**Background**

A university locomotion laboratory needs a small two-legged robot with bird-like legs. It will study how a leg can carry weight like a spring in stance, yet fold easily in swing. The robot walks on the laboratory's treadmill, where a parallel guide stops it pitching and rolling, and is also stood outdoors for demonstrations. Researchers will adjust and repair it themselves.

**Goals**

- Stand without power on a level floor.
- Walk at 0.5 m/s in strides of about 0.5 m.
- Carry its weight elastically, and take an 80 mm drop onto both feet within its spring travel.
- Let each leg fold in swing without working against its stance stiffness.
- Let any leg setting be changed, or a worn flexible part replaced, with hand tools and without opening a joint.

**Constraints**

- Hip height, standing: 250 to 320 mm. Width: 190 mm at most, to pass the guide.
- Mass: 1.1 kg at most.
- Each hip must deliver and bear peaks of 6 N m.
- The guide holds the trunk by two horizontal 5 mm pins, 33.7 mm apart. The line from the lower to the upper leans 9° forward.
- Supply: 12 V, 132 W at most, from a bench supply whose lead ends in an XT30 connector. The controller stays on the bench and speaks RS-485 through a four-pole plug.
- Feet and ankles may stand in shallow water. The trunk stays dry.
- Two robots a year, with spare parts to the same drawings.
- Parts and outside work: €4,000 a robot at most.
- The maker is a small research workshop with one technician for assembly. It can't write off dedicated tooling over this volume.

## Design

**What the legs must do**

I allow 950 g for the robot, so each leg carries 4.7 N standing and 9.3 N alone. A 0.5 m stride each second needs about 250 mm of foot travel in stance. With the toe joint about 280 mm from the hip, that is about 53° of hip swing.

Four cases size the parts: standing unpowered, the 80 mm drop, 6 N m at a hip, and a stalled knee drive.

**One spring, switched by the toe**

| Option | Result |
|---|---|
| A motor at each hip, knee, ankle and toe | Four more 77 g servos make 1,258 g, over the limit, and standing takes power |
| A spring at the knee with an electric clutch | Adds an actuator and its control to each leg |
| One cord from a trunk spring over all joints to the toe | Chosen: the toe's own folding slackens the cord |

In stance the first toe segment rests on a stop at 160° to the foot and the cord is taut. As the leg trails, a short release cord pulls this snap joint straight. It then collapses as the load goes. In swing the folded toes should free about 31 mm of cord, an estimate still to be tested. Lifting the knee by 48° needs 28 mm.

Links of 80, 110, 80 and 40 mm, bent as a bird's leg is, put the hip at 283 mm.

**Sizing the spring**

The cord runs at 9.5 mm radius round the knee and 24.5 mm round the ankle. Two strips keep the foot parallel to the thigh, so the levers add to 34 mm: 0.59 mm of spring per degree of knee.

- The spring gives 3.12 N/mm and is compressed 3 mm standing: 9.4 N × 34 mm = 0.32 N m. Half the weight on the shank's 75 mm lever asks at most 0.35 N m. The knee settles by about half a degree, or the adjuster takes it up.
- Another 18 mm of stroke gives 21 × 3.12 = 65.5 N.
- The two springs then store 2 × 37.4 N × 18 mm = 1.35 J. With at most 49 mm of hip travel, that covers a drop of 1.35 / 9.3 − 0.049 = about 0.10 m.

A stepped pulley at the ankle nearly doubles the pull below it: 65.5 × 24.5 / 12.5 = 128 N.

**Driving hip and knee from the trunk**

A knee servo on the thigh would add 77 g to a leg of roughly 120 g. I put it in the trunk, 40 mm above the hip, and pull the knee by cord. The main spring and gravity straighten it.

| Axis | Needed | Available |
|---|---|---|
| Hip | 9.3 N × 173 mm = 1.6 N m briefly at push-off; 41° in 1/6 s = 246°/s in swing | 1.2 N m lasting, 6 peak; 378°/s |
| Knee, slack leg | 0.1 kg × 9.81 × 110 mm = 0.11 N m to lift; 40° in 1/6 s = 240°/s | 0.39 N m lasting, 1.96 peak; 422°/s |

The hip servo is an MX-64AR with 200:1 gears, the knee servo an MX-28AR with 193:1. Both contain encoder, driver and output bearings. Their outer flanges share one plane, so one bracket joins them.

The thigh sits on the hip horn and has a 3 mm pin outboard. The pin is needed there anyway, to carry the cords over the hip axis. Four cap-screw heads drive the thigh: 6,000 / (4 × 11) = 136 N each. Its driven cheek has a rib. Even if that cheek took all 6 N m, it would see about 25 MPa; without the rib, 40 MPa.

**Keeping a stalled knee servo off the plastic teeth**

At stall the flexor cord pulls 2,500 / 11.5 = 217 N. In the standing pose it wraps about 700° round a track fixed to the shank. At a friction of 0.07 this leaves 92 N for the adjuster, and 92 × 3.5 / 5.66 = 57 N at its tooth. With the knee fully folded, 630° of wrap leaves about 100 N, or 62 N at the tooth. Whether the acetal bears that isn't shown yet: the stress at the tooth's root must be calculated. Two dowels hold the track.

Eight worm adjusters set the cords. One turn of a 2.5 mm key winds 2π × 3.5 / 14 = 1.6 mm. The release cord has a screw and jam nut in the foot. Cord ends are hitched or knotted, so no joint pin comes out to change one.

**Materials for two robots a year**

Moulds can't be paid for, so the cost limit settles on printing. Thigh, shank, foot and toes each serve both legs, which also halves the kinds of spare.

| Pieces | Material | Process and what it asks |
|---|---|---|
| Spine, brackets, drums, caps, leg links, strips | ABS | Filament printing; layers along the load, pin and bush seats reamed afterwards |
| Cord catch, flexor track, both pulleys | PA12 | Nylon powder printing; fine grooves without support |
| Spring guide | Aluminium 6061-T6 | Turned from tube |
| Worm | Stainless steel 303 | Turned, socket broached |
| Worm wheel with drum | Acetal | Turned and hobbed |
| Main spring | Spring steel | Coiled and painted |
| Hub board | FR4 | Two-layer board |

Stainless pins turn in polymer bushes, which need no grease; those in the legs are acetal. Other bought parts include the servos, screws, plugs and 1 mm polyethylene cord. Machine screws have a nylon patch, because liquid thread lockers crack ABS. The release screws rely on their jam nuts.

**Leads**

Stalled, the servos draw 2 × 4.1 + 2 × 1.4 = 11 A, or 132 W. A board behind the spine takes the XT30 inlet and feeds each servo through its own slow fuse: 3 A at the hips, 2 A at the knees. Inlet and fuses are soldered to it. The hip fuses ride out a short stall and open on a lasting fault. A fifth lead, to the controller, ends at knee height.

**Assembly and service**

1. Press bushes into the reamed prints. Screw two servos to each spine half, tighten four cap screws in each hip horn and bolt the halves together.
2. Pin each thigh into its bracket, slide both over the servos and screw them on. Fit the knee drum.
3. Fit adjusters to the shanks. Ream each shank and its track together for the dowels.
4. Pin on shank, foot and toes, then press on the strips.
5. Push spring, guide and cap into each bracket and clip the guide.
6. Fit board and leads, then thread and set the cords.

**Check against the brief**

The model below doesn't yet have the outdoor stand, and that holds up its release.

| Target | Verdict |
|---|---|
| Stands unpowered, level floor | To be tested; I expect only about 1° of slope either way |
| Stood outdoors | Missed: on a slope or in wind it could topple. A weighted stand must hold it by the two trunk pivots; the spread and weight of its base have to be worked out |
| 0.5 m/s, 0.5 m stride | Speeds and torques suffice on paper; to be tested |
| 80 mm drop | Met on energy at the estimated 950 g, about 100 mm; to be tested. At the full 1.1 kg it would be 1.35 / 10.8 − 0.049 = 0.076 m, a miss, so a robot that heavy needs a stiffer spring |
| Leg folds freely | 31 mm of slack against 28; to be tested |
| Adjustment and cord change | Met for the cords: hand tools, no joint opened. A main spring needs none opened either, as its guide stays in its bushes: free the main cord from the cap, unscrew the cap and slip the spring off over the guide (bore 16.5 − 2 × 1.7 = 13.1 mm, guide 12 mm); to be tried |
| Hip height 250–320 mm | Met: 283 mm |
| Width 190 mm | Met: 154 mm over the brackets, 167 mm with both spring caps turned outward |
| Mass 1.1 kg | 950 g estimated; to be weighed |
| 6 N m at each hip | Servo peak 6 N m and thigh about 25 MPa on paper, where printed ABS bears roughly 35 along its layers; spine, bracket and their screws to be tested |
| Guide pins | Met: two bushed 5 mm pivots at 33.7 mm, their line leaning 21° − 12° = 9° forward |
| 12 V, 132 W, XT30, RS-485 | Met on paper |
| Wet feet | To be tested: the pins are stainless and no electrics come near the ankle. The release screw and its nuts are A4 stainless, as zinc plating alone wouldn't keep rust off for long. The leg's bushes are acetal, which swells far less in water than PA6 |
| Two a year, no dedicated tooling | Met: no moulds, and the wheel's 0.8 module suits a stock hob |
| €4,000 | Not costed; printing, four servos and shared leg parts serve it, but quotes must settle it before release |

These weak spots are still open:

- The spring's end stop is rigid. A higher drop goes into the cords and the cap's adjuster, so it needs a buffer, which isn't in the model yet.
- The pantograph strips buckle at about 87 N, against an estimated 60 N in walking. Their load in the 80 mm drop and at 6 N m on the hip has to be worked out, and the strips thickened if it comes too close.
- The worm's 8.4° lead needs friction of about 0.14 to hold by itself, so creep under vibration must be tested. If they creep, the worms need a lock.
- The hip's 53° swing winds 1.9 mm of flexor cord, worth 12° of knee, which the controller must correct.
- The knee has no hard stop; its cords end its travel. Limits must be set in the knee servo, and the extensors' pull at full stretch calculated.

design.py (build123d, millimetres) builds the pieces and their assembly, and ends with product, the parts list, where each made piece names the folder of its shop programs. Its other words: bodies: what moves as one, the first standing still; joins: how the copies of a body hold; joints: a tree, each at 0 in the pose drawn; stops: copies that meet at the end of a range; loops: pins that close a linkage; couples: gears, screws, belts and cables; springs: their two ends; cables: drawn only; order: each copy with the way it comes from, and how far; show: about six seconds of the product at work; yearly: how many are made in a year; spec: the ratings, loads, sizes and flows of such a product; drives: what moves each axis; tolerances: datums, sizes and fits that matter, by piece. Part 1 of 2:

FILE: design.py
"""Outdoor build: a printed biped whose legs are worked by cords, two springs and four bus servos."""
from math import acos, asin, atan, atan2, ceil, cos, degrees, hypot, pi, radians, sin, tan

from build123d import *


# The robot faces -x. A leg piece is drawn about its upper joint, hanging along -z, and trunk pieces about
# the hip axis, with x along the springs. "t" is the distance outward from a piece's middle plane.

# ---- Links, and the pose (degrees forward of plumb)
THIGH, SHANK, FOOT, TOE, TIP = 80, 110, 80, 40, 27
PANTO = 30                      # pantograph pivots, above knee and ankle
LEG_Y = 59
PITCH, A_THIGH, A_SHANK = -21, 6, -43       # the weight stands over the middle of the soles
J3_STOP, J3_FOLD = 20, 60       # the snap joint rests at 160 deg
A_TOE = A_THIGH + J3_STOP

# ---- Cords and the radii that they run on
CORD = 1
R_DRUM, R_KNEE_MAIN, R_KNEE_FLEXOR = 11, 9, 8.5
R_ANKLE_UPPER, R_ANKLE_LOWER = 24, 12
R_J3_MAIN, R_J3_SIDE = 2.5, 5

# ---- Pins, bushes and fits
PIN, PIN_PRESS, PIN_RUN = 3, 2.97, 3.1
ANCHOR, ANCHOR_PRESS, ANCHOR_RUN = 2, 1.97, 2.1
KEEPER_L = 10
BUSH_D, BUSH_SEAT, BUSH_L, BUSH_FLANGE, BUSH_LIP = 4.5, 4.47, 3, 7.5, 0.75
BUSH_PROUD = 0.1                # the flange stands out as a thrust washer
SINK = BUSH_LIP - BUSH_PROUD
SLEEVE_D, SLEEVE_SEAT, SLEEVE_L, SLEEVE_FLANGE, SLEEVE_LIP = 12, 11.97, 10, 18, 1
PIVOT, PIVOT_D, PIVOT_SEAT, PIVOT_L, PIVOT_FLANGE, PIVOT_LIP, PIVOT_SINK = 5, 7, 6.97, 8, 11, 1, 0.8
BUSH_PLAY = 0.05
LEAD_IN, EDGE, GAP = 0.3, 0.8, 0.3
CLEAR = {2: 2.3, 2.5: 2.8, 3: 3.4, 4: 4.5}
NUT = {2.5: (5, 2), 3: (5.5, 2.4), 4: (7, 3.2)}     # across flats, height
SUNK_R = 4.48                   # head of an ISO 10642 M4
NUT_SINK = {2.5: 2, 3: 2.4, 4: 3.2}                 # pockets end on a printed layer

# ---- Widths of the leg
FORK_IN, FORK_OUT = 9, 13       # cheeks of thigh, foot and first toe segment
CORE = FORK_IN - GAP            # half width of what lies between them
CHANNEL = 4.7                   # half width of the cord way in shank, toe and cap
STRIP_W, STRIP_T = 10, 4
THIGH_W, HUB_R, HUB_BLEND, BOSS_D, BOSS_H = 15, 15, 35, 12, 2.2
THIGH_POSTS = ((-27, 6), (PANTO - THIGH, 8))        # z, diameter
RIB_W, RIB_H, RIB_RAMP = 13, 3.8, (-5.5, -13.5)     # inside the driven cheek, for the servo's stall torque
SHANK_W, ANKLE_GAP, FORK_FROM = 17, 5.7, -81
SHANK_TIES, TIE_D, SHANK_BAR = ((5.8, -22), (5.8, -78)), 5, (-15, -4.5)
FENCE = 2.5                     # half width of the web that leaves the extensors an eye beside it
FOOT_W, BAR_Z, BAR_H, BAR_BACK = 14, -36, 6, 6
BAR_EYE, BAR_EYE_D, BAR_EYE_LIP = (-3.6, 4.2), 2.8, 0.8     # x, t: it holds the extensors to the foot
LUG, LUG_D = (4.3, 9.6), 5      # folded stop, from J3, at the end of the rib that stiffens each cheek
TOE_R = 7
TOE_HORN, TOE_WAIST, TOE_NOTCH, SPUR_X = (-11.5, 6.5), (3, -16), (-6.6, -7.5), 11
TOE_WEB_TOP, TOE_WEB_LOW, TOE_WEB = -14, -29, 3
J4_UP, J4_BACK = 70, 154        # the toe stays flat while the snap joint collapses over it
TOE_ANCHOR, GUARD, GUARD_D = (-2, -9), (8.7, -5), 3.2
CATCH_R, CATCH_HALF, CATCH_FLANGE = 6.8, CHANNEL - 0.2, (0.9, 1.9)
TIP_WALL, TIP_SOLE, TIP_HOLES = 3.2, 2.5, ((-9.5, 0), (-19.5, 0))
TIP_HEEL = -13                  # the sole ends ahead of the anchor, so that the cords leave a folded toe in a straight line

# ---- Pulleys: flange radius, then the faces of flanges and grooves from the inner side outward
KNEE_FLANGE, TRACK_FACES, SHEAVE_FACES = 11.5, (-CHANNEL, -3.6, -0.9, 0), (0.2, 1.3, 3.4, 4.5)
KNEE_TAB, TAB_W, TAB_T = 204, 4.5, 1.4      # the keeper's angle on the shank
TRACK_KEY, KEY_ANGLES = 5.3, (240, 300)     # the track's two dowels lie below the knee: radius, and angles on the shank
ANKLE_FLANGE, STEP_FLANGE, ANKLE_HUB_R = 26, 14.5, 4
ANKLE_FACES = (-5.5, -2.8, -1.7, 0.5, 1.6, 2.7, 4.4, 5.5)
ANKLE_ANCHORS, STEP_ANCHOR = ((0, 23), (0, -23)), (-11.5, 0)
HITCH_R, HITCH_W = 3.2, 2.2     # room round an anchor to pass a cord's eye
TAPE_T, TAPE_FROM, TAPE_W, TAPE_AT = 0.2, 15, 15, (35, -5)

# ---- Worm adjusters
# The plastic teeth are shifted to full thickness, and all the backlash comes off the steel thread.
MODULE, TEETH, SHIFT, BACKLASH, PRESSURE = 0.8, 14, 0.5, 0.25, 20
WORM_D, WORM_BORE, WORM_THREAD, WORM_NECK = 7, 7.1, 5, 3.3
WORM_PITCH_D, WORM_ROOT, WORM_LEAD = WORM_D - 2 * MODULE, WORM_D - 4.5 * MODULE, pi * MODULE
WORM_GROOVE_D, WORM_GROOVE_W, WORM_GROOVE_T = 5, 2.15, -6.7
WORM_KEY, WORM_KEY_DEPTH, WORM_PILOT, WORM_SPOT = 2.5, 2.2, 2.8, 1.5
LEAD_ANGLE = round(degrees(atan(MODULE / WORM_PITCH_D)), 1)
WHEEL_R = MODULE * TEETH / 2 / cos(radians(LEAD_ANGLE))
WHEEL_TIP, WHEEL_ROOT = WHEEL_R + MODULE * (1 + SHIFT), WHEEL_R - MODULE * (1.25 - SHIFT)
CENTRES = round(WHEEL_R + MODULE * SHIFT + WORM_PITCH_D / 2, 1)
WHEEL_W, WINCH_D, WINCH_FLANGE, WINCH_FACES = 6, 6, 9.6, (8, 9.2, 12.5)
WINCH_EYE, WINCH_EYE_D = 3.6, 1.1
KEEPER_OFF = 3.55
SHIELD_R = 5                    # main and extensor cords turn on the worms' tunnels
WORM_X, WORM_Z = -3.6, (-36, -54.5, -73)
AXLE_X, AXLE_L, RIB_TOP = WORM_X - CENTRES, 60, -19.6
AXLE_GRIP = RIB_TOP - WORM_Z[0] - WINCH_FACES[-1] - GAP
AXLE_PUSH = 3.2                 # printed, in the three ribs that no reamer reaches; the top rib grips the axle

# ---- Dynamixel MX-64 (hip) and MX-28 (knee): ends of the case from the axis, flanges, covers, holes, horn
MX64 = dict(front=-13, back=48.1, width=40.2, body=30, body_back=43, span=34, flange=3.5, cover=3.5, corner=6,
            holes=[(x, z) for x in (-4, 18, 40) for z in (-17.3, 17.3)] + [(45.3, -11), (45.3, 11)],
            socket=27, horn=28, horn_t=3, circle=22, screw=2.5, pitch=0.45)
MX28 = dict(front=-11.4, back=39.2, width=35.6, body=24.6, body_back=33, span=29, flange=3, cover=3.3, corner=5,
            holes=[(x, z) for x in (-4.2, 12.8, 29.8) for z in (-15, 15)] + [(35.8, -8.5), (35.8, 8.5)],
            socket=21.5, horn=22, horn_t=2.4, circle=16, screw=2, pitch=0.4)
HORN_FACE, PILOT_D, PILOT_H, SPLINE_D, SPLINE_L = 6, 8, 2, 7, 8
SERVO_Y = LEG_Y - FORK_OUT - HORN_FACE              # the outer flanges of all four servos
KNEE_AXIS = (1, 40)
DRUM_SCREWS = (0, 135, 225)
# Cap screws, tightened on the bare horn, drive the thigh by their heads; two button screws, clear of the yoke, hold it on.
HIP_DOGS, HIP_SCREWS, DOG_SEAT = (0, 45, 135, 270), (225, 315), 4.53        # the two at 0 and 270
HEAD_D, HORN_SINK = 5.1, 0.8    # the horn screws' heads lie clear of the spring guide's clip
DRUM_R, DRUM_HUB_R, DRUM_FACES = 12.5, 11.6, (4.5, 6.5, 7.5, 9.7, 10.7, 12)

# ---- Hip bracket
FRAME_T, FRAME_LIP = 4, 2.4
FRAME = ((-19, -20.5), (49, -20.5), (49, 12), (46, 20), (39.6, 31), (34.5, 28), (-10, 28), (-19, 18))
WINDOW = (-14.5, 43, 14.7)      # front, back, half height
YOKE_IN, YOKE_OUT = LEG_Y + FORK_OUT + 1.4, LEG_Y + FORK_OUT + 5
YOKE = ((-7.5, -7.8), (35.5, -7.8), (35.5, 7), (11, 7), (11, 21), (-7.5, 21))
BARREL_D, BARREL_FROM, BARREL_TO, BLEND = 19, 30, 63, 2.5
GUSSET_T, GUSSET_H, GUSSET_Z = 4, 7, (-18, 16)      # between frame and barrel, against a knock on the spring
BRIDGE_LOW, BRIDGE_EYE, BRIDGE_EYE_Y = HUB_R + 0.5, (8, 3.6), LEG_Y - 3.5
BRIDGE_PIN = (4.5, 18.2)        # across the eye: it keeps the flexor off the plastic and near the hip axis
BRACKET_SCREWS = ((18, -17.3), (40, -17.3), (40, 17.3), (-3.2, 25), (36.8, 31.5))     # all heads outward, for a straight driver

# ---- Spine
SPINE = ((-14.5, 17.5), (-9, 12), (35.5, 12), (35.5, -21), (50, -21), (75, -8), (75, 38), (51, 38), (42, 52), (32.5, 52), (32.5, 29.5), (-14.5, 29.5))
SPINE_BACK, SPINE_T, SPINE_WEB, SPINE_SINK = 75, 12, 2.4, 1.8
SPINE_HIP_SCREWS, SPINE_KNEE_SCREWS = ((-4, 17.3), (40, 17.3), (40, -17.3)), ((-3.2, 25), (30.8, 25), (36.8, 48.5))
TIE_AT, TIE_W, TIE_T, TIE_LEADS = (57.5, 34.7), 2.5, 1, (-5, 6)        # the cable tie's slot, and where two leads lie under it
SPINE_PIVOTS = ((65, 28), (58, -5))                 # for the two 5 mm pins of the parallel guide that it walks on
SPINE_BOLTS, SPINE_NOSE, SPINE_DOWELS = ((54.5, 7), (68, 4)), (-11, 21.3), ((18, 21.5), (63, 14))

# ---- Main spring, its guide and its cap
SPRING_D, SPRING_WIRE, SPRING_COILS, SPRING_FREE, SPRING_L = 16.5, 1.7, 8.4, 45, 42
SPRING_SEAT = BARREL_TO + SLEEVE_LIP
STROKE_IN, STROKE_OUT = 18, 2.5
GUIDE_D, GUIDE_RUN, GUIDE_SEAT, GUIDE_BORE, GUIDE_SPIGOT, GUIDE_EDGE = 12, 10, 10.1, 5, 11, 0.5
CLIP_GROOVE, CLIP_GROOVE_W, CLIP_D, CLIP_T = 8, 1.05, 16, 1
CLIP_Z = SPRING_L + SPRING_SEAT - BARREL_FROM + SLEEVE_LIP + STROKE_OUT
GUIDE_END = CLIP_Z + 3.5
CAP_WORM, CAP_SCREW_Z, CAP_PIN, CAP_SINK = (-8.2, -18.5), -6.5, (-2, -13.4), 2.2
CAP_END, CAP_BEVEL = CAP_WORM[0] - CENTRES - 2 * PIN, 4     # the pressed axle lies two diameters from the end
CAP = ((8.7, 0), (-9, 0), (CAP_END, 4), (CAP_END, -25), (8.7, -25))
CAP_ROLL = (148, 163)           # nothing keys the caps; here their adjusters hang down

# ---- Hub board and Molex Mini-SPOX plugs
BOARD_W, BOARD_H, BOARD_T, BOARD_R, BOARD_Z, STANDOFF = 30, 38, 1.6, 2, 12, 2.5
BOARD_HOLES, BOARD_HOLE_D, BOARD_RESTS = ((8.5, -15.3), (8.5, 15.3)), 2.4, (-9.75, 9.75)
SOCKET_X, SOCKET_Y, POLES, POLE_D = -7.5, (13, 6.5, 0, -6.5, -13), (-3.75, -1.25, 1.25, 3.75), 0.85
INLET, INLET_PITCH, INLET_D, INLET_BODY = (10, -5), 5, 2.7, (5.2, 10.2, 10)     # XT30
FUSES, FUSE_PITCH, FUSE_BODY = ((7.2, 5.5), (12.2, 5.5), (2.2, 5.5), (2.2, -5)), 5.08, (4.3, 8.5, 8)    # two for the hips, two for the knees
PLUG, SOCKET, SOCKET_FLOOR, SERVO_SOCKET = (11, 3.8, 7.8), (12.4, 4.9, 5.9), 1, 3
LEAD = 1.6                      # flat leads, of four 0.5 mm2 cores side by side
UP = (Align.CENTER, Align.CENTER, Align.MIN)
DOWN = (Align.CENTER, Align.CENTER, Align.MAX)

# ---- Lengths of the dowel pins. The strips are pressed on until they are flush with their pins' ends, which sets their play.
JOINT_PIN_L, HIP_PIN_L, PANTO_PIN_L, CORD_PIN_L, CAP_AXLE_L, BRIDGE_PIN_L, KEY_L = 2 * FORK_OUT, 28, 35, 16, 30, 20, 8


def polar(r, angle):
    return (r * cos(radians(angle)), r * sin(radians(angle)))


# ---- Holes that are drilled or reamed after printing: (x, z), diameter, from t, to t
THIGH_BORES = [((0, 0), PIN_PRESS, -FORK_OUT, FORK_OUT), ((0, -THIGH), PIN_PRESS, -FORK_OUT, FORK_OUT), ((0, PANTO - THIGH), BUSH_SEAT, -FORK_OUT, FORK_OUT)]
DOG_BORES = [(polar(MX64["circle"] / 2, a), DOG_SEAT, -FORK_OUT, RIB_H - FORK_IN) for a in HIP_DOGS]
SHANK_BORES = [*[((0, z), BUSH_SEAT, -CORE, CORE) for z in (0, -SHANK)], *[((WORM_X, z), WORM_BORE, -CORE, CORE) for z in WORM_Z],
               *[(polar(TRACK_KEY, a), ANCHOR_PRESS, -CORE, CORE) for a in KEY_ANGLES]]
TRACK_BORES = [((0, 0), PIN_RUN),       # (x, y), diameter: a pair of dowel holes for each leg
               *[(polar(TRACK_KEY, k * (a - KNEE_TAB)), ANCHOR_PRESS) for a in KEY_ANGLES for k in (1, -1)]]
STRIP_BORES = [((0, z), PIN_PRESS, 0, STRIP_T) for z in (0, -SHANK)]
FOOT_BORES = [((0, z), d, -FORK_OUT, FORK_OUT) for z, d in ((PANTO, BUSH_SEAT), (0, PIN_PRESS), (-FOOT, BUSH_SEAT))]
TOE_BORES = [((0, 0), PIN_PRESS, -CORE, CORE), (TOE_ANCHOR, ANCHOR_PRESS, -CORE, CORE), ((0, -TOE), BUSH_SEAT, -FORK_OUT, FORK_OUT)]
CATCH_BORES = [((0, 0), PIN_RUN, -CATCH_HALF, CATCH_HALF), (TOE_ANCHOR, ANCHOR_RUN, -CATCH_FLANGE[1], CATCH_FLANGE[1])]
TIP_BORES = [((0, 0), PIN_PRESS, -CORE, CORE)] + [(spot, ANCHOR_PRESS, -CORE, CORE) for spot in TIP_HOLES]
CAP_BORES = [(CAP_WORM, WORM_BORE, -CORE, CORE), (CAP_PIN, PIN_PRESS, -CORE, CORE)]
BRACKET_BORES = [((0, 0), BUSH_SEAT, YOKE_IN, YOKE_OUT)]
SPINE_BORES = [(spot, PIVOT_SEAT, 0, SPINE_T) for spot in SPINE_PIVOTS]


def side(t):
    """The sketch plane t to the left of the middle, with x and z as in the piece."""
    return Plane.XZ.offset(t)


def span(x0, x1, y0, y1):
    """Corners of a rectangle."""
    return ((x0, y0), (x1, y0), (x1, y1), (x0, y1))


def corner(sketch, spot):
    return sketch.vertices().sort_by_distance(spot)[0]


def cross(spots, d, t0, t1, mode=Mode.SUBTRACT):
    """Round holes, or posts, across a piece."""
    with BuildSketch(side(t0)) as rounds:
        with Locations(*spots):
            Circle(d / 2)
    extrude(rounds.sketch, amount=t1 - t0, mode=mode)


def slab(corners, t0, t1, mode=Mode.ADD):
    """A flat-sided block, or pocket, across a piece."""
    with BuildSketch(side(t0)) as outline:
        Polygon(*corners, align=None)
    extrude(outline.sketch, amount=abs(t1 - t0), dir=(0, t0 - t1, 0), mode=mode)


def seat(mouth, way, d, depth, through=True):
    """A fitted hole with a lead-in at its mouth, and at its far end too if it goes through."""
    with Locations(Plane(mouth, z_dir=way)):
        Cylinder(d / 2, depth, align=UP, mode=Mode.SUBTRACT)
        Cone(d / 2 + LEAD_IN, d / 2, LEAD_IN, align=UP, mode=Mode.SUBTRACT)
        if through:
            with Locations((0, 0, depth)):
                Cone(d / 2, d / 2 + LEAD_IN, LEAD_IN, align=DOWN, mode=Mode.SUBTRACT)


def seats(bores, through=True):
    for (x, z), d, t0, t1 in bores:
        seat((x, -t0, z), (0, -1, 0), d, t1 - t0, through)


def flange_sinks(spots, t, way):
    """Recesses for the flanges of bushes, in both faces at t; way is 1 if these face outward."""
    for k in (1, -1):
        cross(spots, BUSH_FLANGE + GAP, k * t, k * (t - way * SINK))


def nut_pocket(size, plane):
    with BuildSketch(plane) as pocket:
        RegularPolygon(NUT[size][0] / 2 + 0.1, 6, major_radius=False)
    extrude(pocket.sketch, amount=-NUT_SINK[size], mode=Mode.SUBTRACT)


def turned(*profile):
    """Revolves (radius, z) corners about z."""
    with BuildSketch(Plane.XZ) as section:
        Polygon(*profile, align=None)
    revolve(section.sketch, Axis.Z)


def winch_pocket(x, z):
    """Room for a worm wheel on the axis at x, meshing at z, and for its drum."""
    with Locations((x, 0, z - WHEEL_W / 2 - GAP)):
        Cylinder(WHEEL_TIP + 0.5, WHEEL_W + 2 * GAP, align=UP, mode=Mode.SUBTRACT)
        Cylinder(WINCH_FLANGE / 2 + 0.5, WHEEL_W / 2 + WINCH_FACES[-1] + 2 * GAP, align=UP, mode=Mode.SUBTRACT)


def servo_flange(size, x=0, z=0, room=0):
    """Corners of a servo's mounting flange."""
    a, b, h, c = x + size["front"] - room, x + size["back"] + room, size["width"] / 2 + room, size["corner"]
    return ((a + c, z - h), (b - c, z - h), (b, z - h + c), (b, z + h - c), (b - c, z + h), (a + c, z + h), (a, z + h - c), (a, z - h + c))


def handed(left):
    with BuildPart() as right:
        add(mirror(left, about=Plane.XZ, mode=Mode.PRIVATE))
    return right.part


# ================================================================ trunk

def spine_half():
    """What both halves of the spine share, drawn on the left. It steps up to each servo's rear flange."""
    hip_t, knee_t = SERVO_Y - MX64["span"], SERVO_Y - MX28["span"]
    knee_low = KNEE_AXIS[1] - MX28["width"] / 2
    with BuildPart() as spine:
        with BuildSketch(side(0)) as outline:
            Polygon(*SPINE, align=None)
            fillet([corner(outline, spot) for spot in SPINE[4:8]], 9)
            fillet([corner(outline, SPINE[k]) for k in (3, 8, 9, 11)], 2)
        extrude(amount=SPINE_T)
        fillet(spine.faces().sort_by(Axis.Y)[0].edges().filter_by_position(Axis.X, MX64["back"], SPINE_BACK), EDGE)
        slab(span(-20, MX64["back"] + GAP, -25, knee_low), hip_t, SPINE_T, Mode.SUBTRACT)
        slab(span(-20, -7.5, 0, 30), hip_t, SPINE_T, Mode.SUBTRACT)
        slab(span(-20, KNEE_AXIS[0] + MX28["body_back"], KNEE_AXIS[1] - MX28["body"] / 2, 60), hip_t, SPINE_T, Mode.SUBTRACT)
        slab(span(-20, KNEE_AXIS[0] + MX28["back"] + GAP, 0, 60), knee_t, SPINE_T, Mode.SUBTRACT)
        slab(span(-20, WINDOW[1], -WINDOW[2], WINDOW[2]), SPINE_WEB, SPINE_T, Mode.SUBTRACT)
        cross([*SPINE_HIP_SCREWS, *SPINE_KNEE_SCREWS, SPINE_NOSE], CLEAR[2.5], 0, SPINE_T)
        cross([*SPINE_HIP_SCREWS, *SPINE_KNEE_SCREWS], HEAD_D, 0, SPINE_SINK)
        cross(SPINE_BOLTS, CLEAR[4], 0, SPINE_T)
        cross(SPINE_PIVOTS, PIVOT_FLANGE + GAP, SPINE_T - PIVOT_SINK, SPINE_T)
        seats(SPINE_BORES)
        with BuildSketch(side(0)):
            with Locations(TIE_AT):
                Rectangle(TIE_W + 2 * GAP, TIE_T + 2 * GAP)
        extrude(amount=SPINE_T, mode=Mode.SUBTRACT)
    return spine.part


def make_spine_left():
    with BuildPart() as spine:
        add(spine_half())
        for x, z in SPINE_BOLTS:
            with Locations(Plane((x, -SPINE_T, z), z_dir=(0, 1, 0))):
                Cone(SUNK_R, 2, SUNK_R - 2, align=UP, mode=Mode.SUBTRACT)
        for x, z in SPINE_DOWELS:
            seat((x, 0, z), (0, -1, 0), PIN_PRESS, 5, through=False)
        with BuildSketch(Plane.YZ.offset(SPINE_BACK)):          # rests under the board's sockets
            with Locations(*[(SOCKET_X, BOARD_Z + z) for z in BOARD_RESTS]):
                Rectangle(7, 2.4)
        extrude(amount=STANDOFF)
    return spine.part


def make_spine_right():
    with BuildPart() as spine:
        add(handed(spine_half()))
        for x, z in SPINE_BOLTS:
            nut_pocket(4, Plane((x, SPINE_T, z), x_dir=(1, 0, 0), z_dir=(0, 1, 0)))
        nut_pocket(2.5, Plane((SPINE_NOSE[0], SERVO_Y - MX64["span"], SPINE_NOSE[1]), x_dir=(0, 0, 1), z_dir=(0, 1, 0)))
        for x, z in SPINE_DOWELS:
            seat((x, 0, z), (0, 1, 0), PIN_RUN, 4, through=False)
        bosses = [(y, BOARD_Z + z) for y, z in BOARD_HOLES]
        with BuildSketch(Plane.YZ.offset(SPINE_BACK + STANDOFF)):
            with Locations(*bosses):
                Circle(3)
        extrude(amount=-STANDOFF - 1)
        for y, z in bosses:
            seat((SPINE_BACK + STANDOFF, y, z), (-1, 0, 0), 1.7, 6, through=False)
    return spine.part


def make_hip_bracket_left():
    """A frame on both servos, a yoke over the thigh, and the barrel that the spring bears on."""
    frame_out = SERVO_Y + FRAME_T
    (front, low), (back, _), (_, top), _, (_, roof), _ = YOKE
    with BuildPart() as bracket:
        with BuildSketch(side(frame_out)) as yoke:
            Polygon(*YOKE, align=None)
            fillet(corner(yoke, YOKE[0]), 7.5)
            fillet([corner(yoke, spot) for spot in YOKE[4:]], 2.5)
        extrude(amount=YOKE_OUT - frame_out)
        with BuildSketch(Plane.YZ.offset(front)) as shoulder:
            Polygon(*span(-YOKE_OUT, 0, low, roof), align=None)
            fillet(corner(shoulder, (-YOKE_OUT, roof)), 6)
            fillet(corner(shoulder, (-YOKE_OUT, low)), EDGE)
        extrude(amount=back - front, mode=Mode.INTERSECT)
        with BuildSketch(Plane.XY.offset(low)) as plan:
            Polygon(*span(front, back, -YOKE_OUT, 0), align=None)
            fillet(corner(plan, (back, -YOKE_OUT)), 3)
        extrude(amount=roof - low, mode=Mode.INTERSECT)
        with BuildSketch(Plane.YZ.offset(front)) as arch:
            Polygon(*span(-YOKE_IN, -frame_out, low, BRIDGE_LOW), align=None)
            fillet(corner(arch, (-YOKE_IN, BRIDGE_LOW)), BLEND)
        extrude(amount=BARREL_FROM - front, mode=Mode.SUBTRACT)
        with BuildPart() as frame:
            with BuildSketch(side(SERVO_Y - FRAME_LIP)) as outline:
                Polygon(*FRAME, align=None)
                fillet([corner(outline, FRAME[k]) for k in (0, 1, 2, 3, 6, 7)], 5)
                with Locations(BRACKET_SCREWS[-1]):
                    Circle(3.5)
                fillet(corner(outline, FRAME[5]), 1.5)
            extrude(amount=FRAME_LIP + FRAME_T)
            fillet(frame.faces().sort_by(Axis.Y)[0].edges(), EDGE)
            slab(span(WINDOW[0], WINDOW[1], -WINDOW[2], WINDOW[2]), 0, frame_out, Mode.SUBTRACT)
            for seat_of_servo in (servo_flange(MX64, room=GAP), servo_flange(MX28, *KNEE_AXIS, room=GAP), span(-9, 55, -25, 40)):
                slab(seat_of_servo, 0, SERVO_Y, Mode.SUBTRACT)      # leaves a lip that locates on the servos' front corners
        slab(span(back, FRAME[1][0] - 1, low, top), frame_out, LEG_Y)
        with BuildSketch(Plane.YZ.offset(WINDOW[1])):
            Polygon((-frame_out, GUSSET_Z[0]), (-frame_out, GUSSET_Z[1]), (-frame_out - GUSSET_H, top), (-frame_out - GUSSET_H, low), align=None)
        extrude(amount=GUSSET_T)
        with BuildPart() as barrel:
            with Locations(Plane((BARREL_FROM, -LEG_Y, 0), z_dir=(1, 0, 0))):
                Cylinder(BARREL_D / 2, BARREL_TO - BARREL_FROM, align=UP)
            fillet(barrel.faces().sort_by(Axis.X)[-1].edges(), EDGE)
        fillet(bracket.edges().filter_by(GeomType.CIRCLE).sort_by_distance((back, -LEG_Y - BARREL_D / 2, 0))[0], BLEND)
        seat((BARREL_FROM, -LEG_Y, 0), (1, 0, 0), SLEEVE_SEAT, BARREL_TO - BARREL_FROM)
        with BuildSketch(Plane.XY.offset(roof)):
            with Locations((BRIDGE_PIN[0], -BRIDGE_EYE_Y)):
                SlotOverall(*BRIDGE_EYE)
        extrude(amount=BRIDGE_LOW - roof, mode=Mode.SUBTRACT)
        seat((BRIDGE_PIN[0], -SERVO_Y, BRIDGE_PIN[1]), (0, -1, 0), PIN_PRESS, BRIDGE_PIN_L + 1, through=False)
        seats(BRACKET_BORES)
        cross(BRACKET_SCREWS, CLEAR[2.5], SERVO_Y, frame_out)
    return bracket.part


def make_hip_bracket_right():
    return handed(make_hip_bracket_left())


def make_knee_drum():
    """Its underside takes the MX-28 horn: a pilot of 8 and eight M2 on a circle of 16."""
    a, b, c, d, e, top = DRUM_FACES
    with BuildPart() as drum:
        turned((0, 0), (DRUM_HUB_R, 0), (DRUM_HUB_R, a), (DRUM_R, a + 1), (DRUM_R, b), (R_DRUM, c), (R_DRUM, d - 0.8), (DRUM_R, e - 0.3),
               (DRUM_R, top - 0.4), (DRUM_R - 0.4, top), (0, top))
        seat((0, 0, 0), (0, 0, 1), PILOT_D + 0.2, top)
        with PolarLocations(MX28["circle"] / 2, 8):
            Cylinder(CLEAR[2] / 2, top, align=UP, mode=Mode.SUBTRACT)
        with Locations(Plane((0, 0, (c + d) / 2 - 0.4), z_dir=(*polar(1, 202.5), 0))):     # the cord is knotted in the bore
            Cylinder(0.75, DRUM_R, align=UP, mode=Mode.SUBTRACT)
    return drum.part


def make_spring_guide():
    """A tube for the main cord. Its shoulder ends the stroke before the coils close."""
    bore, run, pilot, shoulder = GUIDE_BORE / 2, GUIDE_RUN / 2, GUIDE_D / 2, SPRING_L - STROKE_IN
    groove = CLIP_Z + CLIP_GROOVE_W
    with BuildPart() as guide:
        turned((bore, -GUIDE_SPIGOT), (run - GUIDE_EDGE, -GUIDE_SPIGOT), (run, GUIDE_EDGE - GUIDE_SPIGOT), (run, 0), (pilot, 0), (pilot, shoulder), (run, shoulder),
               (run, CLIP_Z), (CLIP_GROOVE / 2, CLIP_Z), (CLIP_GROOVE / 2, groove), (run, groove), (run, GUIDE_END - GUIDE_EDGE), (run - GUIDE_EDGE, GUIDE_END),
               (bore + GUIDE_EDGE, GUIDE_END), (bore, GUIDE_END - GUIDE_EDGE))
        cross([(0, CAP_SCREW_Z)], 2.5, -pilot, pilot)
    return guide.part


def make_spring_cap():
    """Closes the spring, turns the main cord over a pin and the worm's tunnel, and houses its adjuster."""
    worm_x, worm_z = CAP_WORM
    axle_x, back = worm_x - CENTRES, CAP[-1][1]
    floor, low, high = axle_x + PIN / 2, worm_z - WHEEL_W / 2 - GAP, worm_z + WHEEL_W / 2 + GAP     # the wheel's notch
    with BuildPart() as cap:
        slab(CAP, -CORE, CORE)
        chamfer(cap.edges().filter_by(Axis.Z).group_by(Axis.X)[-1], 2)
        seat((0, 0, 0), (0, 0, -1), GUIDE_SEAT, GUIDE_SPIGOT + GAP, through=False)
        with Locations((0, 0, -GUIDE_SPIGOT - GAP)):            # the drill's point
            Cone(0, GUIDE_SEAT / 2, 0.3 * GUIDE_SEAT, align=DOWN, mode=Mode.SUBTRACT)
        Cylinder(GUIDE_BORE / 2, -back, align=DOWN, mode=Mode.SUBTRACT)
        slab(span(axle_x, 1.5, worm_z, -GUIDE_SPIGOT - GAP), -CHANNEL, CHANNEL, Mode.SUBTRACT)
        cross([CAP_WORM], 2 * SHIELD_R, -CHANNEL, CHANNEL, Mode.ADD)
        winch_pocket(axle_x, worm_z)
        slab(((CAP_END, low), (floor, low), (floor, high), (CAP_END, high + CAP_BEVEL)), -CORE, CORE, Mode.SUBTRACT)
        slab(span(CAP_END, axle_x, worm_z, worm_z + WINCH_FACES[-1] + GAP), -5.3, 5.3, Mode.SUBTRACT)
        seats(CAP_BORES)
        seat((axle_x, 0, back), (0, 0, 1), PIN_PRESS, CAP_AXLE_L, through=False)
        seat((worm_x + KEEPER_OFF, -WORM_GROOVE_T, back), (0, 0, 1), ANCHOR_PRESS, KEEPER_L + 0.5, through=False)
        cross([(0, CAP_SCREW_Z)], CLEAR[2.5], -CORE, CORE)
        for k in (1, -1):
            cross([(0, CAP_SCREW_Z)], 7, k * CORE, k * (CORE - CAP_SINK))
    return cap.part


def make_main_spring():
    with BuildPart() as spring:
        Cylinder(SPRING_D / 2, SPRING_L, align=UP)
        Cylinder(SPRING_D / 2 - SPRING_WIRE, SPRING_L, align=UP, mode=Mode.SUBTRACT)
    return spring.part


def make_hub_board():
    with BuildPart() as board:
        with BuildSketch():
            RectangleRounded(BOARD_W, BOARD_H, BOARD_R)
            with Locations(*BOARD_HOLES):
                Circle(BOARD_HOLE_D / 2, mode=Mode.SUBTRACT)
            with Locations(*[(SOCKET_X + x, y) for y in SOCKET_Y for x in POLES]):
                Circle(POLE_D / 2, mode=Mode.SUBTRACT)
            with Locations(INLET), GridLocations(0, INLET_PITCH, 1, 2):
                Circle(INLET_D / 2, mode=Mode.SUBTRACT)
            with Locations(*[(x, y + k * FUSE_PITCH / 2) for x, y in FUSES for k in (1, -1)]):
                Circle(POLE_D / 2, mode=Mode.SUBTRACT)
        extrude(amount=BOARD_T)
    return board.part


# ================================================================ leg

def cheek(length, width, t0, t1, top=0):
    """A bar with round ends, centred on top and -length, whose edges are rounded on the face t1."""
    with BuildPart() as bar:
        with BuildSketch(side(t0)):
            with Locations((0, (top - length) / 2)):
                SlotCenterToCenter(length + top, width, rotation=90)
        extrude(amount=t1 - t0)
        fillet(bar.faces().sort_by(Axis.Y)[0 if t1 > t0 else -1].edges(), EDGE)
    return bar.part


def make_thigh():
    """Twin cheeks. The inner one takes the MX-64 horn: a pilot of 8 and eight M2.5 on a circle of 22."""
    circle, (ramp_top, ramp_foot), pivot = MX64["circle"] / 2, RIB_RAMP, PANTO - THIGH
    with BuildPart() as thigh:
        with BuildSketch(side(-FORK_IN)) as inner:
            with Locations((0, -THIGH / 2)):
                SlotCenterToCenter(THIGH, THIGH_W, rotation=90)
            Circle(HUB_R)
            fillet([corner(inner, (k * THIGH_W / 2, -HUB_R)) for k in (1, -1)], HUB_BLEND)
        extrude(amount=FORK_IN - FORK_OUT)
        fillet(thigh.faces().sort_by(Axis.Y)[-1].edges(), EDGE)
        add(cheek(THIGH, THIGH_W, FORK_IN, FORK_OUT))
        with BuildSketch(Plane.YZ):                             # the rib rises out of the hub, under the path of the guide's clip
            Polygon((FORK_IN, ramp_top), (FORK_IN - RIB_H, ramp_foot), (FORK_IN - RIB_H, pivot), (FORK_IN, pivot + ramp_foot), align=None)
        extrude(amount=RIB_W / 2, both=True)
        cross([(0, 0)], BOSS_D, -FORK_IN, BOSS_H - FORK_IN, Mode.ADD)
        for z, d in THIGH_POSTS:
            cross([(0, z)], d, -FORK_IN, FORK_IN, Mode.ADD)
        seat((0, FORK_OUT, 0), (0, -1, 0), PILOT_D + 0.2, PILOT_H + 0.2, through=False)
        cross([polar(circle, a) for a in range(0, 360, 45)], CLEAR[2.5], -FORK_OUT, -FORK_IN)
        cross([polar(circle, a) for a in HIP_SCREWS], HEAD_D, -FORK_IN - HORN_SINK, FORK_OUT)       # notches the outer cheek for a straight driver
        seats(DOG_BORES, through=False)
        flange_sinks([(0, pivot)], FORK_OUT, 1)
        seats(THIGH_BORES)
    return thigh.part


def make_shank():
    """Two cheeks, forked at both ends, with three worm adjusters in ribs along the front."""
    front, (bar_top, bar_back), foot = -SHANK_W / 2, SHANK_BAR, RIB_TOP - AXLE_L
    with BuildPart() as shank:
        add(cheek(SHANK, SHANK_W, CHANNEL, CORE))
        slab(span(-10, 10, -SHANK - 10, FORK_FROM), CHANNEL, ANKLE_GAP, Mode.SUBTRACT)
        mirror(about=Plane.XZ)
        slab(((front, foot), (bar_back, foot), (bar_back, RIB_TOP - 1), (front + 1, bar_top), (front, bar_top)), -CHANNEL, CHANNEL)
        cross(SHANK_TIES, TIE_D, -CHANNEL, CHANNEL, Mode.ADD)
        cross([(WORM_X, z) for z in WORM_Z[1:]], 2 * SHIELD_R, -CHANNEL, CHANNEL, Mode.ADD)
        with BuildSketch(side(0)):
            tunnel, tie = Vector(WORM_X, WORM_Z[-1]), Vector(SHANK_TIES[-1])
            SlotCenterPoint((tunnel + tie) / 2, tie, TIE_D - 1)
        extrude(amount=FENCE, both=True)
        tops = [RIB_TOP] + [z - WHEEL_W / 2 - GAP for z in WORM_Z]
        bottoms = [z + WINCH_FACES[-1] + GAP for z in WORM_Z] + [foot]
        for top, bottom, r in zip(tops, bottoms, (5.5, 3.8, 3.8, 3.8)):
            with BuildSketch(Plane.XY.offset(bottom)) as rib:
                Polygon((front + 1, EDGE - CORE), (front + 1, CORE - EDGE), (front, CORE - EDGE), (AXLE_X - r, r - 1), (AXLE_X - r, 1 - r), (front, EDGE - CORE), align=None)
                fillet(rib.vertices().group_by(Axis.X)[0], r - 0.5)
            extrude(amount=top - bottom)
        for z in WORM_Z:
            winch_pocket(AXLE_X, z)
            slab(span(front, bar_back, z + SHIELD_R, z + SHIELD_R + 2.5), -CHANNEL, CHANNEL, Mode.SUBTRACT)     # cord eye
            seat((front, -WORM_GROOVE_T, z + KEEPER_OFF), (1, 0, 0), ANCHOR_PRESS, SHANK_W)       # through, to drive the keeper out
        seat((AXLE_X, 0, RIB_TOP), (0, 0, -1), PIN_PRESS, AXLE_GRIP, through=False)
        for top, bottom in zip(tops[1:], bottoms[1:]):
            seat((AXLE_X, 0, top), (0, 0, -1), AXLE_PUSH, top - bottom, through=False)
        flange_sinks([(0, 0), (0, -SHANK)], CORE, 1)
        seats(SHANK_BORES)
    return shank.part


def make_pantograph_strip():
    with BuildPart() as strip:
        add(cheek(SHANK, STRIP_W, 0, STRIP_T))
        seats(STRIP_BORES)
    return strip.part


def make_foot():
    """The long segment. Its cross bar carries the screw that sets the release cord, and two eyes for the extensors."""
    lug, throat, lip = LUG[1] - FOOT, BAR_EYE_D / 2, BAR_EYE_LIP
    with BuildPart() as foot:
        add(cheek(FOOT, FOOT_W, FORK_IN, FORK_OUT, top=PANTO))
        with BuildSketch(side(FORK_IN)):
            SlotCenterPoint((LUG[0], (BAR_Z + lug) / 2), (LUG[0], lug), LUG_D)
        extrude(amount=CHANNEL + 0.2 - FORK_IN)
        mirror(about=Plane.XZ)
        with BuildSketch(side(-FORK_IN)):
            with Locations(((BAR_BACK - FOOT_W / 2) / 2, BAR_Z)):
                RectangleRounded(BAR_BACK + FOOT_W / 2, BAR_H, 1)
        extrude(amount=2 * FORK_IN)
        with BuildPart(mode=Mode.PRIVATE) as eye:
            with BuildSketch(Plane.XZ):
                Polygon(*span(0, throat + lip, -BAR_H / 2, BAR_H / 2), align=None)
                with Locations((throat + lip, 0)):
                    SlotOverall(BAR_H, 2 * lip, rotation=90, mode=Mode.SUBTRACT)
            revolve(axis=Axis.Z)
        with Locations(*[(BAR_EYE[0], k * BAR_EYE[1], BAR_Z) for k in (1, -1)]):
            add(eye.part, mode=Mode.SUBTRACT)
        with Locations((0, 0, BAR_Z)):
            Cylinder(CLEAR[3] / 2, BAR_H, mode=Mode.SUBTRACT)
        nut_pocket(3, Plane((0, 0, BAR_Z + BAR_H / 2), x_dir=(0, 1, 0), z_dir=(0, 0, 1)))
        flange_sinks([(0, PANTO)], FORK_OUT, 1)
        flange_sinks([(0, -FOOT)], FORK_IN, -1)
        seats(FOOT_BORES)
    return foot.part


def make_first_toe():
    """Its horns rest on the front of the foot in stance, and its spurs meet the foot's lugs when it folds."""
    low = TOE_R + GAP - TOE
    spur = LUG[1] * cos(radians(J3_FOLD)) - LUG[0] * sin(radians(J3_FOLD)) - LUG_D / 2

    def on_stop(along):
        return tuple(a + b for a, b in zip(polar(along, 90 + J3_STOP), polar(FOOT_W / 2, 180 + J3_STOP)))

    with BuildPart() as toe:
        with BuildSketch(side(CHANNEL)) as outline:
            Polygon((-TOE_R, -TOE), (TOE_R, -TOE), (TOE_R, low + 2), TOE_WAIST, (SPUR_X, spur - 2.5), (SPUR_X, spur), (0, spur), (-3, 5), (-8.5, 9), TOE_HORN, align=None)
            fillet([corner(outline, spot) for spot in ((TOE_R, low + 2), TOE_WAIST)], 10)
            fillet([corner(outline, spot) for spot in ((-8.5, 9), TOE_HORN)], 1.5)
            with Locations((0, 0), (0, -TOE)):
                Circle(TOE_R)
        extrude(amount=FORK_OUT - CHANNEL)
        slab((on_stop(14), on_stop(0), TOE_NOTCH, TOE_WAIST, (14, TOE_WAIST[1]), (14, 12)), CORE, FORK_OUT, Mode.SUBTRACT)
        cross([(0, 0)], FOOT_W + 2 * GAP, CORE, FORK_OUT)
        slab(span(-12, 12, -TOE - 10, low), CHANNEL, FORK_IN, Mode.SUBTRACT)
        with BuildSketch(side(CHANNEL)):                        # room for the second segment, turned up
            with Locations(Pos(0, -TOE) * Rot(0, 0, A_TOE - J4_UP)):
                Rectangle(2 * TIP, 2 * (TOE_R + GAP))
        extrude(amount=FORK_IN - CHANNEL, mode=Mode.SUBTRACT)
        fillet(toe.faces().sort_by(Axis.Y)[0].edges(), 0.6)
        mirror(about=Plane.XZ)
        with BuildSketch(side(-CHANNEL)) as web:
            Polygon(*[(toe_front(z) + back, z) for z, back in ((TOE_WEB_LOW, 0), (TOE_WEB_LOW, TOE_WEB), (TOE_WEB_TOP, TOE_WEB), (TOE_WEB_TOP, 0))], align=None)
            fillet(web.vertices().sort_by(Axis.X)[2:], 1.5)
        extrude(amount=2 * CHANNEL)
        flange_sinks([(0, -TOE)], FORK_IN, -1)
        seats(TOE_BORES)
    return toe.part


def toe_front(z):
    """The front edge of the first toe segment."""
    return -TOE_R + (TOE_HORN[0] + TOE_R) * (z + TOE) / (TOE_HORN[1] + TOE)


def make_cord_catch():
    """Cams for the cords at J3, and a guard behind them that leads slack cords back"""
    half, (inner, outer) = CATCH_HALF, CATCH_FLANGE
    with BuildPart() as catch:
        with BuildSketch(side(inner)):
            Circle(CATCH_R)
            for spot, r in ((GUARD, GUARD_D / 2 + 0.3), (TOE_ANCHOR, 2.6)):
                SlotCenterPoint(Vector(spot) / 2, spot, 2 * r)
        extrude(amount=outer - inner)
        cross([(0, 0)], 2 * R_J3_SIDE, outer, half, Mode.ADD)
        mirror(about=Plane.XZ)
        cross([(0, 0)], 2 * R_J3_MAIN, -inner, inner, Mode.ADD)
        cross([TOE_ANCHOR], 4.6, -inner, inner, Mode.ADD)
        cross([GUARD], GUARD_D, -half, half, Mode.ADD)
        seats(CATCH_BORES)
    return catch.part


def make_second_toe():
    """A channel with a flat sole, lying toward -x, and open under its anchor and pivot."""
    with BuildPart() as tip:
        with BuildSketch(side(-CORE)) as outline:
            Polygon(*span(-TIP, 0, -TOE_R, TOE_R), align=None)
            fillet(corner(outline, (-TIP, TOE_R)), TOE_R)
            fillet(corner(outline, (-TIP, -TOE_R)), 1.5)
            Circle(TOE_R)
        extrude(amount=2 * CORE)
        fillet(tip.faces().filter_by(Plane.XZ).edges(), EDGE)
        with BuildSketch(side(0)):
            Polygon(*span(-TIP, TOE_R, -TOE_R, TOE_R), align=None)
            with Locations((-TIP, TIP_SOLE / 2 - TOE_R)):
                SlotOverall(2 * (TIP + TIP_HEEL), TIP_SOLE, mode=Mode.SUBTRACT)
        extrude(amount=CORE - TIP_WALL, both=True, mode=Mode.SUBTRACT)
        seats(TIP_BORES)
    return tip.part


def grooved(faces, flange, r):
    """A wheel with one groove."""
    a, b, c, d = faces
    turned((0, a), (flange, a), (flange, b), (r, b), (r, c), (flange, c), (flange, d), (0, d))


def make_knee_pulley():
    """The main cord's sheave, free on the knee pin."""
    with BuildPart() as pulley:
        grooved(SHEAVE_FACES, KNEE_FLANGE - 0.2, R_KNEE_MAIN)
        seat((0, 0, SHEAVE_FACES[0]), (0, 0, 1), PIN_RUN, SHEAVE_FACES[-1] - SHEAVE_FACES[0])
    return pulley.part


def make_flexor_track():
    """Dowelled to the shank, so that the flexor's turns grip it as on a bollard. Its tab keeps both cords in."""
    low, high = TRACK_FACES[0], TRACK_FACES[-1]
    with BuildPart() as track:
        with BuildSketch(Plane.XY.offset(low)):
            with Locations((KNEE_FLANGE + GAP, 0)):
                RectangleRounded(2 * TAB_T, TAB_W, 1)
        extrude(amount=SHEAVE_FACES[-1] - low)
        with Locations((0, 0, high)):
            Cylinder(KNEE_FLANGE + GAP, CHANNEL, align=UP, mode=Mode.SUBTRACT)
        Cylinder(KNEE_FLANGE - GAP, 2 * CHANNEL, mode=Mode.SUBTRACT)
        grooved(TRACK_FACES, KNEE_FLANGE, R_KNEE_FLEXOR)
        for (x, y), d in TRACK_BORES:
            seat((x, y, low), (0, 0, 1), d, high - low, through=False)
    return track.part


def make_ankle_pulley():
    """The upper main cord ends on the large step and the lower one on the small, each hitched round a pin."""
    hub, a, b, c, d, e, f, g = ANKLE_FACES
    with BuildPart() as pulley:
        turned((0, hub), (ANKLE_HUB_R, hub), (ANKLE_HUB_R, a), (ANKLE_FLANGE, a), (ANKLE_FLANGE, b), (R_ANKLE_UPPER, b), (R_ANKLE_UPPER, c), (ANKLE_FLANGE, c),
               (ANKLE_FLANGE, d), (STEP_FLANGE, d), (STEP_FLANGE, e), (R_ANKLE_LOWER, e), (R_ANKLE_LOWER, f), (STEP_FLANGE, f), (STEP_FLANGE, g), (0, g))
        with Locations(*[(x, y, c) for x, y in ANKLE_ANCHORS], (*STEP_ANCHOR, f)):
            Cylinder(HITCH_R, HITCH_W, align=DOWN, mode=Mode.SUBTRACT)
        for x, y in (*ANKLE_ANCHORS, STEP_ANCHOR):
            seat((x, y, a), (0, 0, 1), ANCHOR_PRESS, g - a, through=False)
        seat((0, 0, hub), (0, 0, 1), PIN_RUN, g - hub)
    return pulley.part


def make_worm():
    """One start, right hand. A hex key turns it, and a pin in its groove takes the thrust."""
    r, root, core, neck = WORM_D / 2, WORM_ROOT / 2, WORM_NECK / 2, CHANNEL
    g0, g1 = WORM_GROOVE_T - WORM_GROOVE_W / 2, WORM_GROOVE_T + WORM_GROOVE_W / 2

    def half_gap(radius):
        return WORM_LEAD / 4 + BACKLASH / 2 + (radius - WORM_PITCH_D / 2) * tan(radians(PRESSURE))

    with BuildPart() as worm:
        turned((0, -CORE), (r - LEAD_IN, -CORE), (r, LEAD_IN - CORE), (r, g0), (WORM_GROOVE_D / 2, g0), (WORM_GROOVE_D / 2, g1), (r, g1), (r, -neck),
               (core, -neck), (core, -WORM_THREAD / 2), (r, -WORM_THREAD / 2), (r, WORM_THREAD / 2), (core, WORM_THREAD / 2),
               (core, neck), (r, neck), (r, CORE - LEAD_IN), (r - LEAD_IN, CORE), (0, CORE))
        with BuildPart(mode=Mode.PRIVATE) as gap:
            with BuildSketch(Plane.XZ):
                Polygon((root, -half_gap(root)), (r + 0.2, -half_gap(r + 0.2)), (r + 0.2, half_gap(r + 0.2)), (root, half_gap(root)), align=None)
            with BuildLine():
                Helix(WORM_LEAD, WORM_LEAD, root)
            sweep(is_frenet=True)
        with BuildPart(mode=Mode.PRIVATE) as thread:
            Cylinder(r, WORM_THREAD)
            for k in range(-2, 2):
                with Locations((0, 0, k * WORM_LEAD)):
                    add(gap.part, mode=Mode.SUBTRACT)
        Cylinder(r + 1, WORM_THREAD, mode=Mode.SUBTRACT)
        add(thread.part)
        with BuildSketch(Plane.XY.offset(CORE)):
            RegularPolygon(WORM_KEY / 2, 6, major_radius=False)
        extrude(amount=-WORM_KEY_DEPTH, mode=Mode.SUBTRACT)
        with Locations((0, 0, CORE)):                           # the broach's pilot and chip room
            Cylinder(WORM_KEY / 2 + 0.025, WORM_PILOT, align=DOWN, mode=Mode.SUBTRACT)
        with Locations((0, 0, -CORE)):
            Cone(WORM_SPOT, 0, WORM_SPOT, align=UP, mode=Mode.SUBTRACT)
    return worm.part

def make_worm_wheel():
    """A helical wheel in one with the drum that winds the cord."""
    slant = atan(tan(radians(PRESSURE)) / cos(radians(LEAD_ANGLE)))
    base = WHEEL_R * cos(slant)
    twist = degrees(WHEEL_W * tan(radians(LEAD_ANGLE)) / WHEEL_R)
    at_pitch = pi / 2 / TEETH + MODULE * SHIFT * tan(slant) / WHEEL_R

    def half_tooth(radius):
        roll = acos(min(base / radius, 1))
        return degrees(at_pitch + tan(slant) - slant - tan(roll) + roll)

    radii = [base + (WHEEL_TIP - base) * k / 4 for k in range(5)]
    flange, hub, end = WINCH_FACES
    with BuildPart() as wheel:
        with BuildSketch(Plane.XY.offset(-WHEEL_W / 2), mode=Mode.PRIVATE) as teeth:
            with BuildLine():
                for n in range(TEETH):
                    a = 360 * n / TEETH - twist / 2
                    for k in (-1, 1):
                        Line(polar(WHEEL_ROOT, a + k * half_tooth(base)), polar(base, a + k * half_tooth(base)))
                        Spline(*[polar(radius, a + k * half_tooth(radius)) for radius in radii])
                    Line(polar(WHEEL_TIP, a - half_tooth(WHEEL_TIP)), polar(WHEEL_TIP, a + half_tooth(WHEEL_TIP)))
                    Line(polar(WHEEL_ROOT, a + half_tooth(base)), polar(WHEEL_ROOT, a + 360 / TEETH - half_tooth(base)))
            make_face()
        add(Solid.extrude_linear_with_rotation(teeth.sketch.face(), (0, 0, 0), (0, 0, WHEEL_W), twist))
        turned((0, WHEEL_W / 2), (WINCH_D / 2, WHEEL_W / 2), (WINCH_D / 2, flange), (WINCH_FLANGE / 2, flange), (WINCH_FLANGE / 2, hub),
               (WINCH_D / 2, hub), (WINCH_D / 2, end), (0, end))
        with Locations((0, 0, -WHEEL_W / 2)):
            Cylinder(PIN_RUN / 2, WHEEL_W / 2 + end, align=UP, mode=Mode.SUBTRACT)
        with Locations((WINCH_EYE, 0, flange)):
            Cylinder(WINCH_EYE_D / 2, hub - flange, align=UP, mode=Mode.SUBTRACT)
    return wheel.part


# ================================================================ bought parts

def servo_case(size):
    """The output is on the -y side, and the outer flange's face is y = 0."""
    front, back, half, wide = size["front"], size["body_back"], size["body"] / 2, size["span"]
    with BuildPart() as case:
        with BuildSketch(side(0)) as body:
            Polygon(*span(front, back, -half, half), align=None)
            fillet(body.vertices(), 1)
        extrude(amount=-wide)
        for t in (0, size["flange"] - wide):
            slab(servo_flange(size), t, t - size["flange"])
        for t, way in ((0, 1), (-wide, -1)):
            with BuildSketch(side(t)) as cover:
                Polygon(*span(front, back - 1.2, 0.7 - half, half - 0.7), align=None)
                chamfer(cover.vertices(), 3)
            extrude(amount=way * size["cover"])
        chamfer(case.faces().sort_by(Axis.Y)[0].edges() + case.faces().sort_by(Axis.Y)[-1].edges(), 1)
        slab(span(21, 26, -8, 8), size["cover"] - 0.3, size["cover"], Mode.SUBTRACT)        # type plate
        slab(span(front, front + 1.5, -1.5, 1.5), -wide - 0.5, -wide - 2.5, Mode.SUBTRACT)  # status lamp
        cross([(x, k * (half - 4.5)) for x in (front + 4.5, back - 5) for k in (1, -1)], 4, -wide - size["cover"], -wide - 1)   # case bolts
        cross(size["holes"], 2.5, -wide, 0)
        cross([(0, 0)], size["horn"] + 1, HORN_FACE - size["horn_t"] - GAP, HORN_FACE)
        cross([(0, 0)], SPLINE_D + 0.1, HORN_FACE - size["horn_t"] - SPLINE_L, size["cover"])
        for k in (1, -1):
            with Locations(servo_socket(size, k)):
                plug_body(Mode.SUBTRACT)
    return case.part


def servo_socket(size, k):
    """Where a plug seats in the servo's upper (1) or lower (-1) side."""
    return Pos(size["socket"], size["span"] / 2, k * (size["body"] / 2 - SERVO_SOCKET)) * Rot(90 - 90 * k, 0, 0)


def servo_horn(size):
    with BuildPart() as horn:
        Cylinder(size["horn"] / 2, size["horn_t"], align=DOWN)
        Cylinder(SPLINE_D / 2, size["horn_t"] + SPLINE_L - 0.1, align=DOWN)
        Cylinder(PILOT_D / 2, PILOT_H, align=UP)
        with PolarLocations(size["circle"] / 2, 8):
            Cylinder(size["screw"] / 2, size["horn_t"], align=DOWN, mode=Mode.SUBTRACT)
        key_socket(2, PILOT_H, 1.5)
    return horn.part


def plug_body(mode):
    """A plug, or the pocket that grips it."""
    Box(PLUG[0], PLUG[1] - 0.04 * (mode == Mode.SUBTRACT), PLUG[2], align=UP, mode=mode)
    with Locations((0, PLUG[1] / 2, 0)), GridLocations(2 * POLES[-1], 0, 2, 1):     # keys
        Box(1, 0.6, PLUG[2], align=UP, mode=mode)


def make_bus_plug():
    with BuildPart() as plug:
        plug_body(Mode.ADD)
        with Locations((0, 0, PLUG[2])):
            Box(PLUG[0] + 1.4, PLUG[1], 1, align=DOWN)
    return plug.part


def make_bus_socket():
    with BuildPart() as socket:
        Box(*SOCKET, align=UP)
        with Locations((0, 0, SOCKET_FLOOR)):
            plug_body(Mode.SUBTRACT)
        with Locations(*[(x, 0) for x in POLES]):
            Cylinder(POLE_D / 2 - 0.03, 3, align=DOWN)
    return socket.part


def make_power_inlet():
    """An XT30 that stands upright on the board."""
    x, y, z = INLET_BODY
    with BuildPart() as inlet:
        Box(x, y, z, align=UP)
        with Locations((0, 0, 2)):
            Box(x - 1.6, y - 1.6, z, align=UP, mode=Mode.SUBTRACT)
        with GridLocations(0, INLET_PITCH, 1, 2):
            Cylinder(1, z - 1, align=UP)
            Cylinder(INLET_D / 2 - 0.1, 3, align=DOWN)
    return inlet.part


def make_fuse():
    with BuildPart() as fuse:
        Box(*FUSE_BODY, align=UP)
        with GridLocations(0, FUSE_PITCH, 1, 2):
            Cylinder(0.3, 3, align=DOWN)
    return fuse.part


def make_rim_tape():
    a, d = ANKLE_FACES[1], ANKLE_FACES[4]
    with BuildPart() as tape:
        turned(*span(0, ANKLE_FLANGE + TAPE_T, a - TAPE_T, d + TAPE_T))
        with Locations((0, 0, a)):
            Cylinder(ANKLE_FLANGE, d - a, align=UP, mode=Mode.SUBTRACT)
        with Locations((TAPE_FROM + TAPE_W / 2, 0, 0)):
            Box(TAPE_W, TAPE_W, TAPE_W, mode=Mode.INTERSECT)
    return tape.part


def make_cable_tie():
    """Drawn tight through the spine, over the two leads on its top."""
    low, top, (left, right) = TIE_AT[1] + TIE_T / 2 + GAP, SPINE[6][1], TIE_LEADS
    with BuildPart() as tie:
        with BuildSketch(Plane.YZ.offset(TIE_AT[0])):
            with BuildSketch(mode=Mode.PRIVATE) as eye:
                Polygon((-SPINE_T, low), (SPINE_T, low), (SPINE_T, top), (right + 1, top + LEAD), (left - 1, top + LEAD), (-SPINE_T, top), align=None)
            offset(eye.sketch, TIE_T, mode=Mode.ADD)
            add(eye.sketch, mode=Mode.SUBTRACT)
        extrude(amount=TIE_W / 2, both=True)
        with Locations((TIE_AT[0], 0, top + LEAD + TIE_T / 2)):
            Box(4.5, 4.5, 3, align=UP)
    return tie.part


def flanged_bush(bore, d, length, flange, lip):
    """The flange stands on z = 0."""
    r = (bore + BUSH_PLAY) / 2
    with BuildPart() as bush:
        turned((r, lip), (r, lip - length), (d / 2 - LEAD_IN, lip - length), (d / 2, lip - length + LEAD_IN), (d / 2, 0), (flange / 2, 0), (flange / 2, lip))
    return bush.part


def dowel(d, length):
    with BuildPart() as pin:
        Cylinder(d / 2, length, align=UP)
        chamfer(pin.edges().filter_by(GeomType.CIRCLE), d / 10)
    return pin.part


def key_socket(across, top, depth):
    with BuildSketch(Plane.XY.offset(top)) as hexagon:
        RegularPolygon(across / 2, 6, major_radius=False)
    extrude(hexagon.sketch, amount=-depth, mode=Mode.SUBTRACT)


def screw(d, length, head, key):
    """head: its corners as (radius, z), from the shank to the crown."""
    with BuildPart() as part:
        turned((0, -length), (0.38 * d, -length), (d / 2, 0.12 * d - length), *head, (0, head[-1][1]))
        key_socket(key, head[-1][1], 0.4 * d)
    return part.part


def button_screw(length):
    d, r, h, key = 2.5, 2.35, 1.4, 1.5
    return screw(d, length, ((d / 2, 0), (r, 0), (r, 0.15 * h), (0.9 * r, 0.42 * h), (0.7 * r, 0.75 * h), (0.45 * r, h)), key)


def cap_screw(d, length):
    r, key = {2: (1.9, 1.5), 2.5: (2.25, 2), 3: (2.75, 2.5)}[d]
    return screw(d, length, ((d / 2, 0), (r, 0), (r, 0.9 * d), (r - 0.08 * d, d)), key)


def nut(d):
    with BuildPart() as part:
        with BuildSketch():
            RegularPolygon(NUT[d][0] / 2, 6, major_radius=False)
            Circle(d / 2, mode=Mode.SUBTRACT)
        extrude(amount=NUT[d][1])
    return part.part


def make_guide_clip():
    with BuildPart() as clip:
        with BuildSketch():
            Circle(CLIP_D / 2)
            Circle(CLIP_GROOVE / 2, mode=Mode.SUBTRACT)
            Polygon((0, -3.4), (2.2, -3.4), (8, -4.6), (8, 4.6), (2.2, 3.4), (0, 3.4), align=None, mode=Mode.SUBTRACT)
        extrude(amount=CLIP_T)
    return clip.part


# ================================================================ where things stand; s is -1 on the left and 1 on the right

def below(point, length, angle):
    return (point[0] - length * sin(radians(angle)), point[1] - length * cos(radians(angle)))


SIDES, BOTH = (-1, 1), (-1, 1)
HIP = (0, TOE_R + sum(length * cos(radians(a)) for length, a in ((THIGH + FOOT, A_THIGH), (SHANK, A_SHANK), (TOE, A_TOE))))
KNEE = below(HIP, THIGH, A_THIGH)
ANKLE = below(KNEE, SHANK, A_SHANK)
J3 = below(ANKLE, FOOT, A_THIGH)
J4 = below(J3, TOE, A_TOE)
TRUNK = Pos(HIP[0], 0, HIP[1]) * Rot(0, PITCH, 0)
BOARD = TRUNK * Plane((SPINE_BACK + STANDOFF, 0, BOARD_Z), x_dir=(0, 1, 0), z_dir=(1, 0, 0)).location


def link(point, angle):
    return {s: Pos(point[0], s * LEG_Y, point[1]) * Rot(0, angle, 0) for s in SIDES}


def facing(spot, y, k):
    """A place at (x, z) and y whose z axis points along k times y."""
    return Pos(spot[0], y, spot[1]) * Rot(-90 * k, 0, 0)


def centred(spot, length):
    return facing(spot, -length / 2, 1)


AT_HIP, AT_THIGH, AT_SHANK, AT_FOOT = link(HIP, PITCH), link(HIP, A_THIGH), link(KNEE, A_SHANK), link(ANKLE, A_THIGH)
AT_STRIPS, AT_TOE, AT_TIP, AT_ANKLE = link(below(HIP, THIGH - PANTO, A_THIGH), A_SHANK), link(J3, A_TOE), link(J4, 0), link(ANKLE, 0)
AT_DRUM = {s: TRUNK * facing(KNEE_AXIS, s * (SERVO_Y + HORN_FACE), s) for s in SIDES}
AT_BARREL = {s: AT_HIP[s] * Rot(0, 90, 0) for s in SIDES}
AT_CAP = {s: AT_HIP[s] * Pos(SPRING_SEAT + SPRING_L, 0, 0) * Rot(roll, 0, 0) * Plane((0, 0, 0), x_dir=(0, 0, -1), z_dir=(-1, 0, 0)).location for s, roll in zip(SIDES, CAP_ROLL)}
HIP_SERVOS = [TRUNK * Pos(0, s * SERVO_Y, 0) * Rot(90 + 90 * s, 0, 0) for s in SIDES]
KNEE_SERVOS = [TRUNK * Pos(KNEE_AXIS[0], s * SERVO_Y, KNEE_AXIS[1]) * Rot(90 + 90 * s, 0, 0) for s in SIDES]
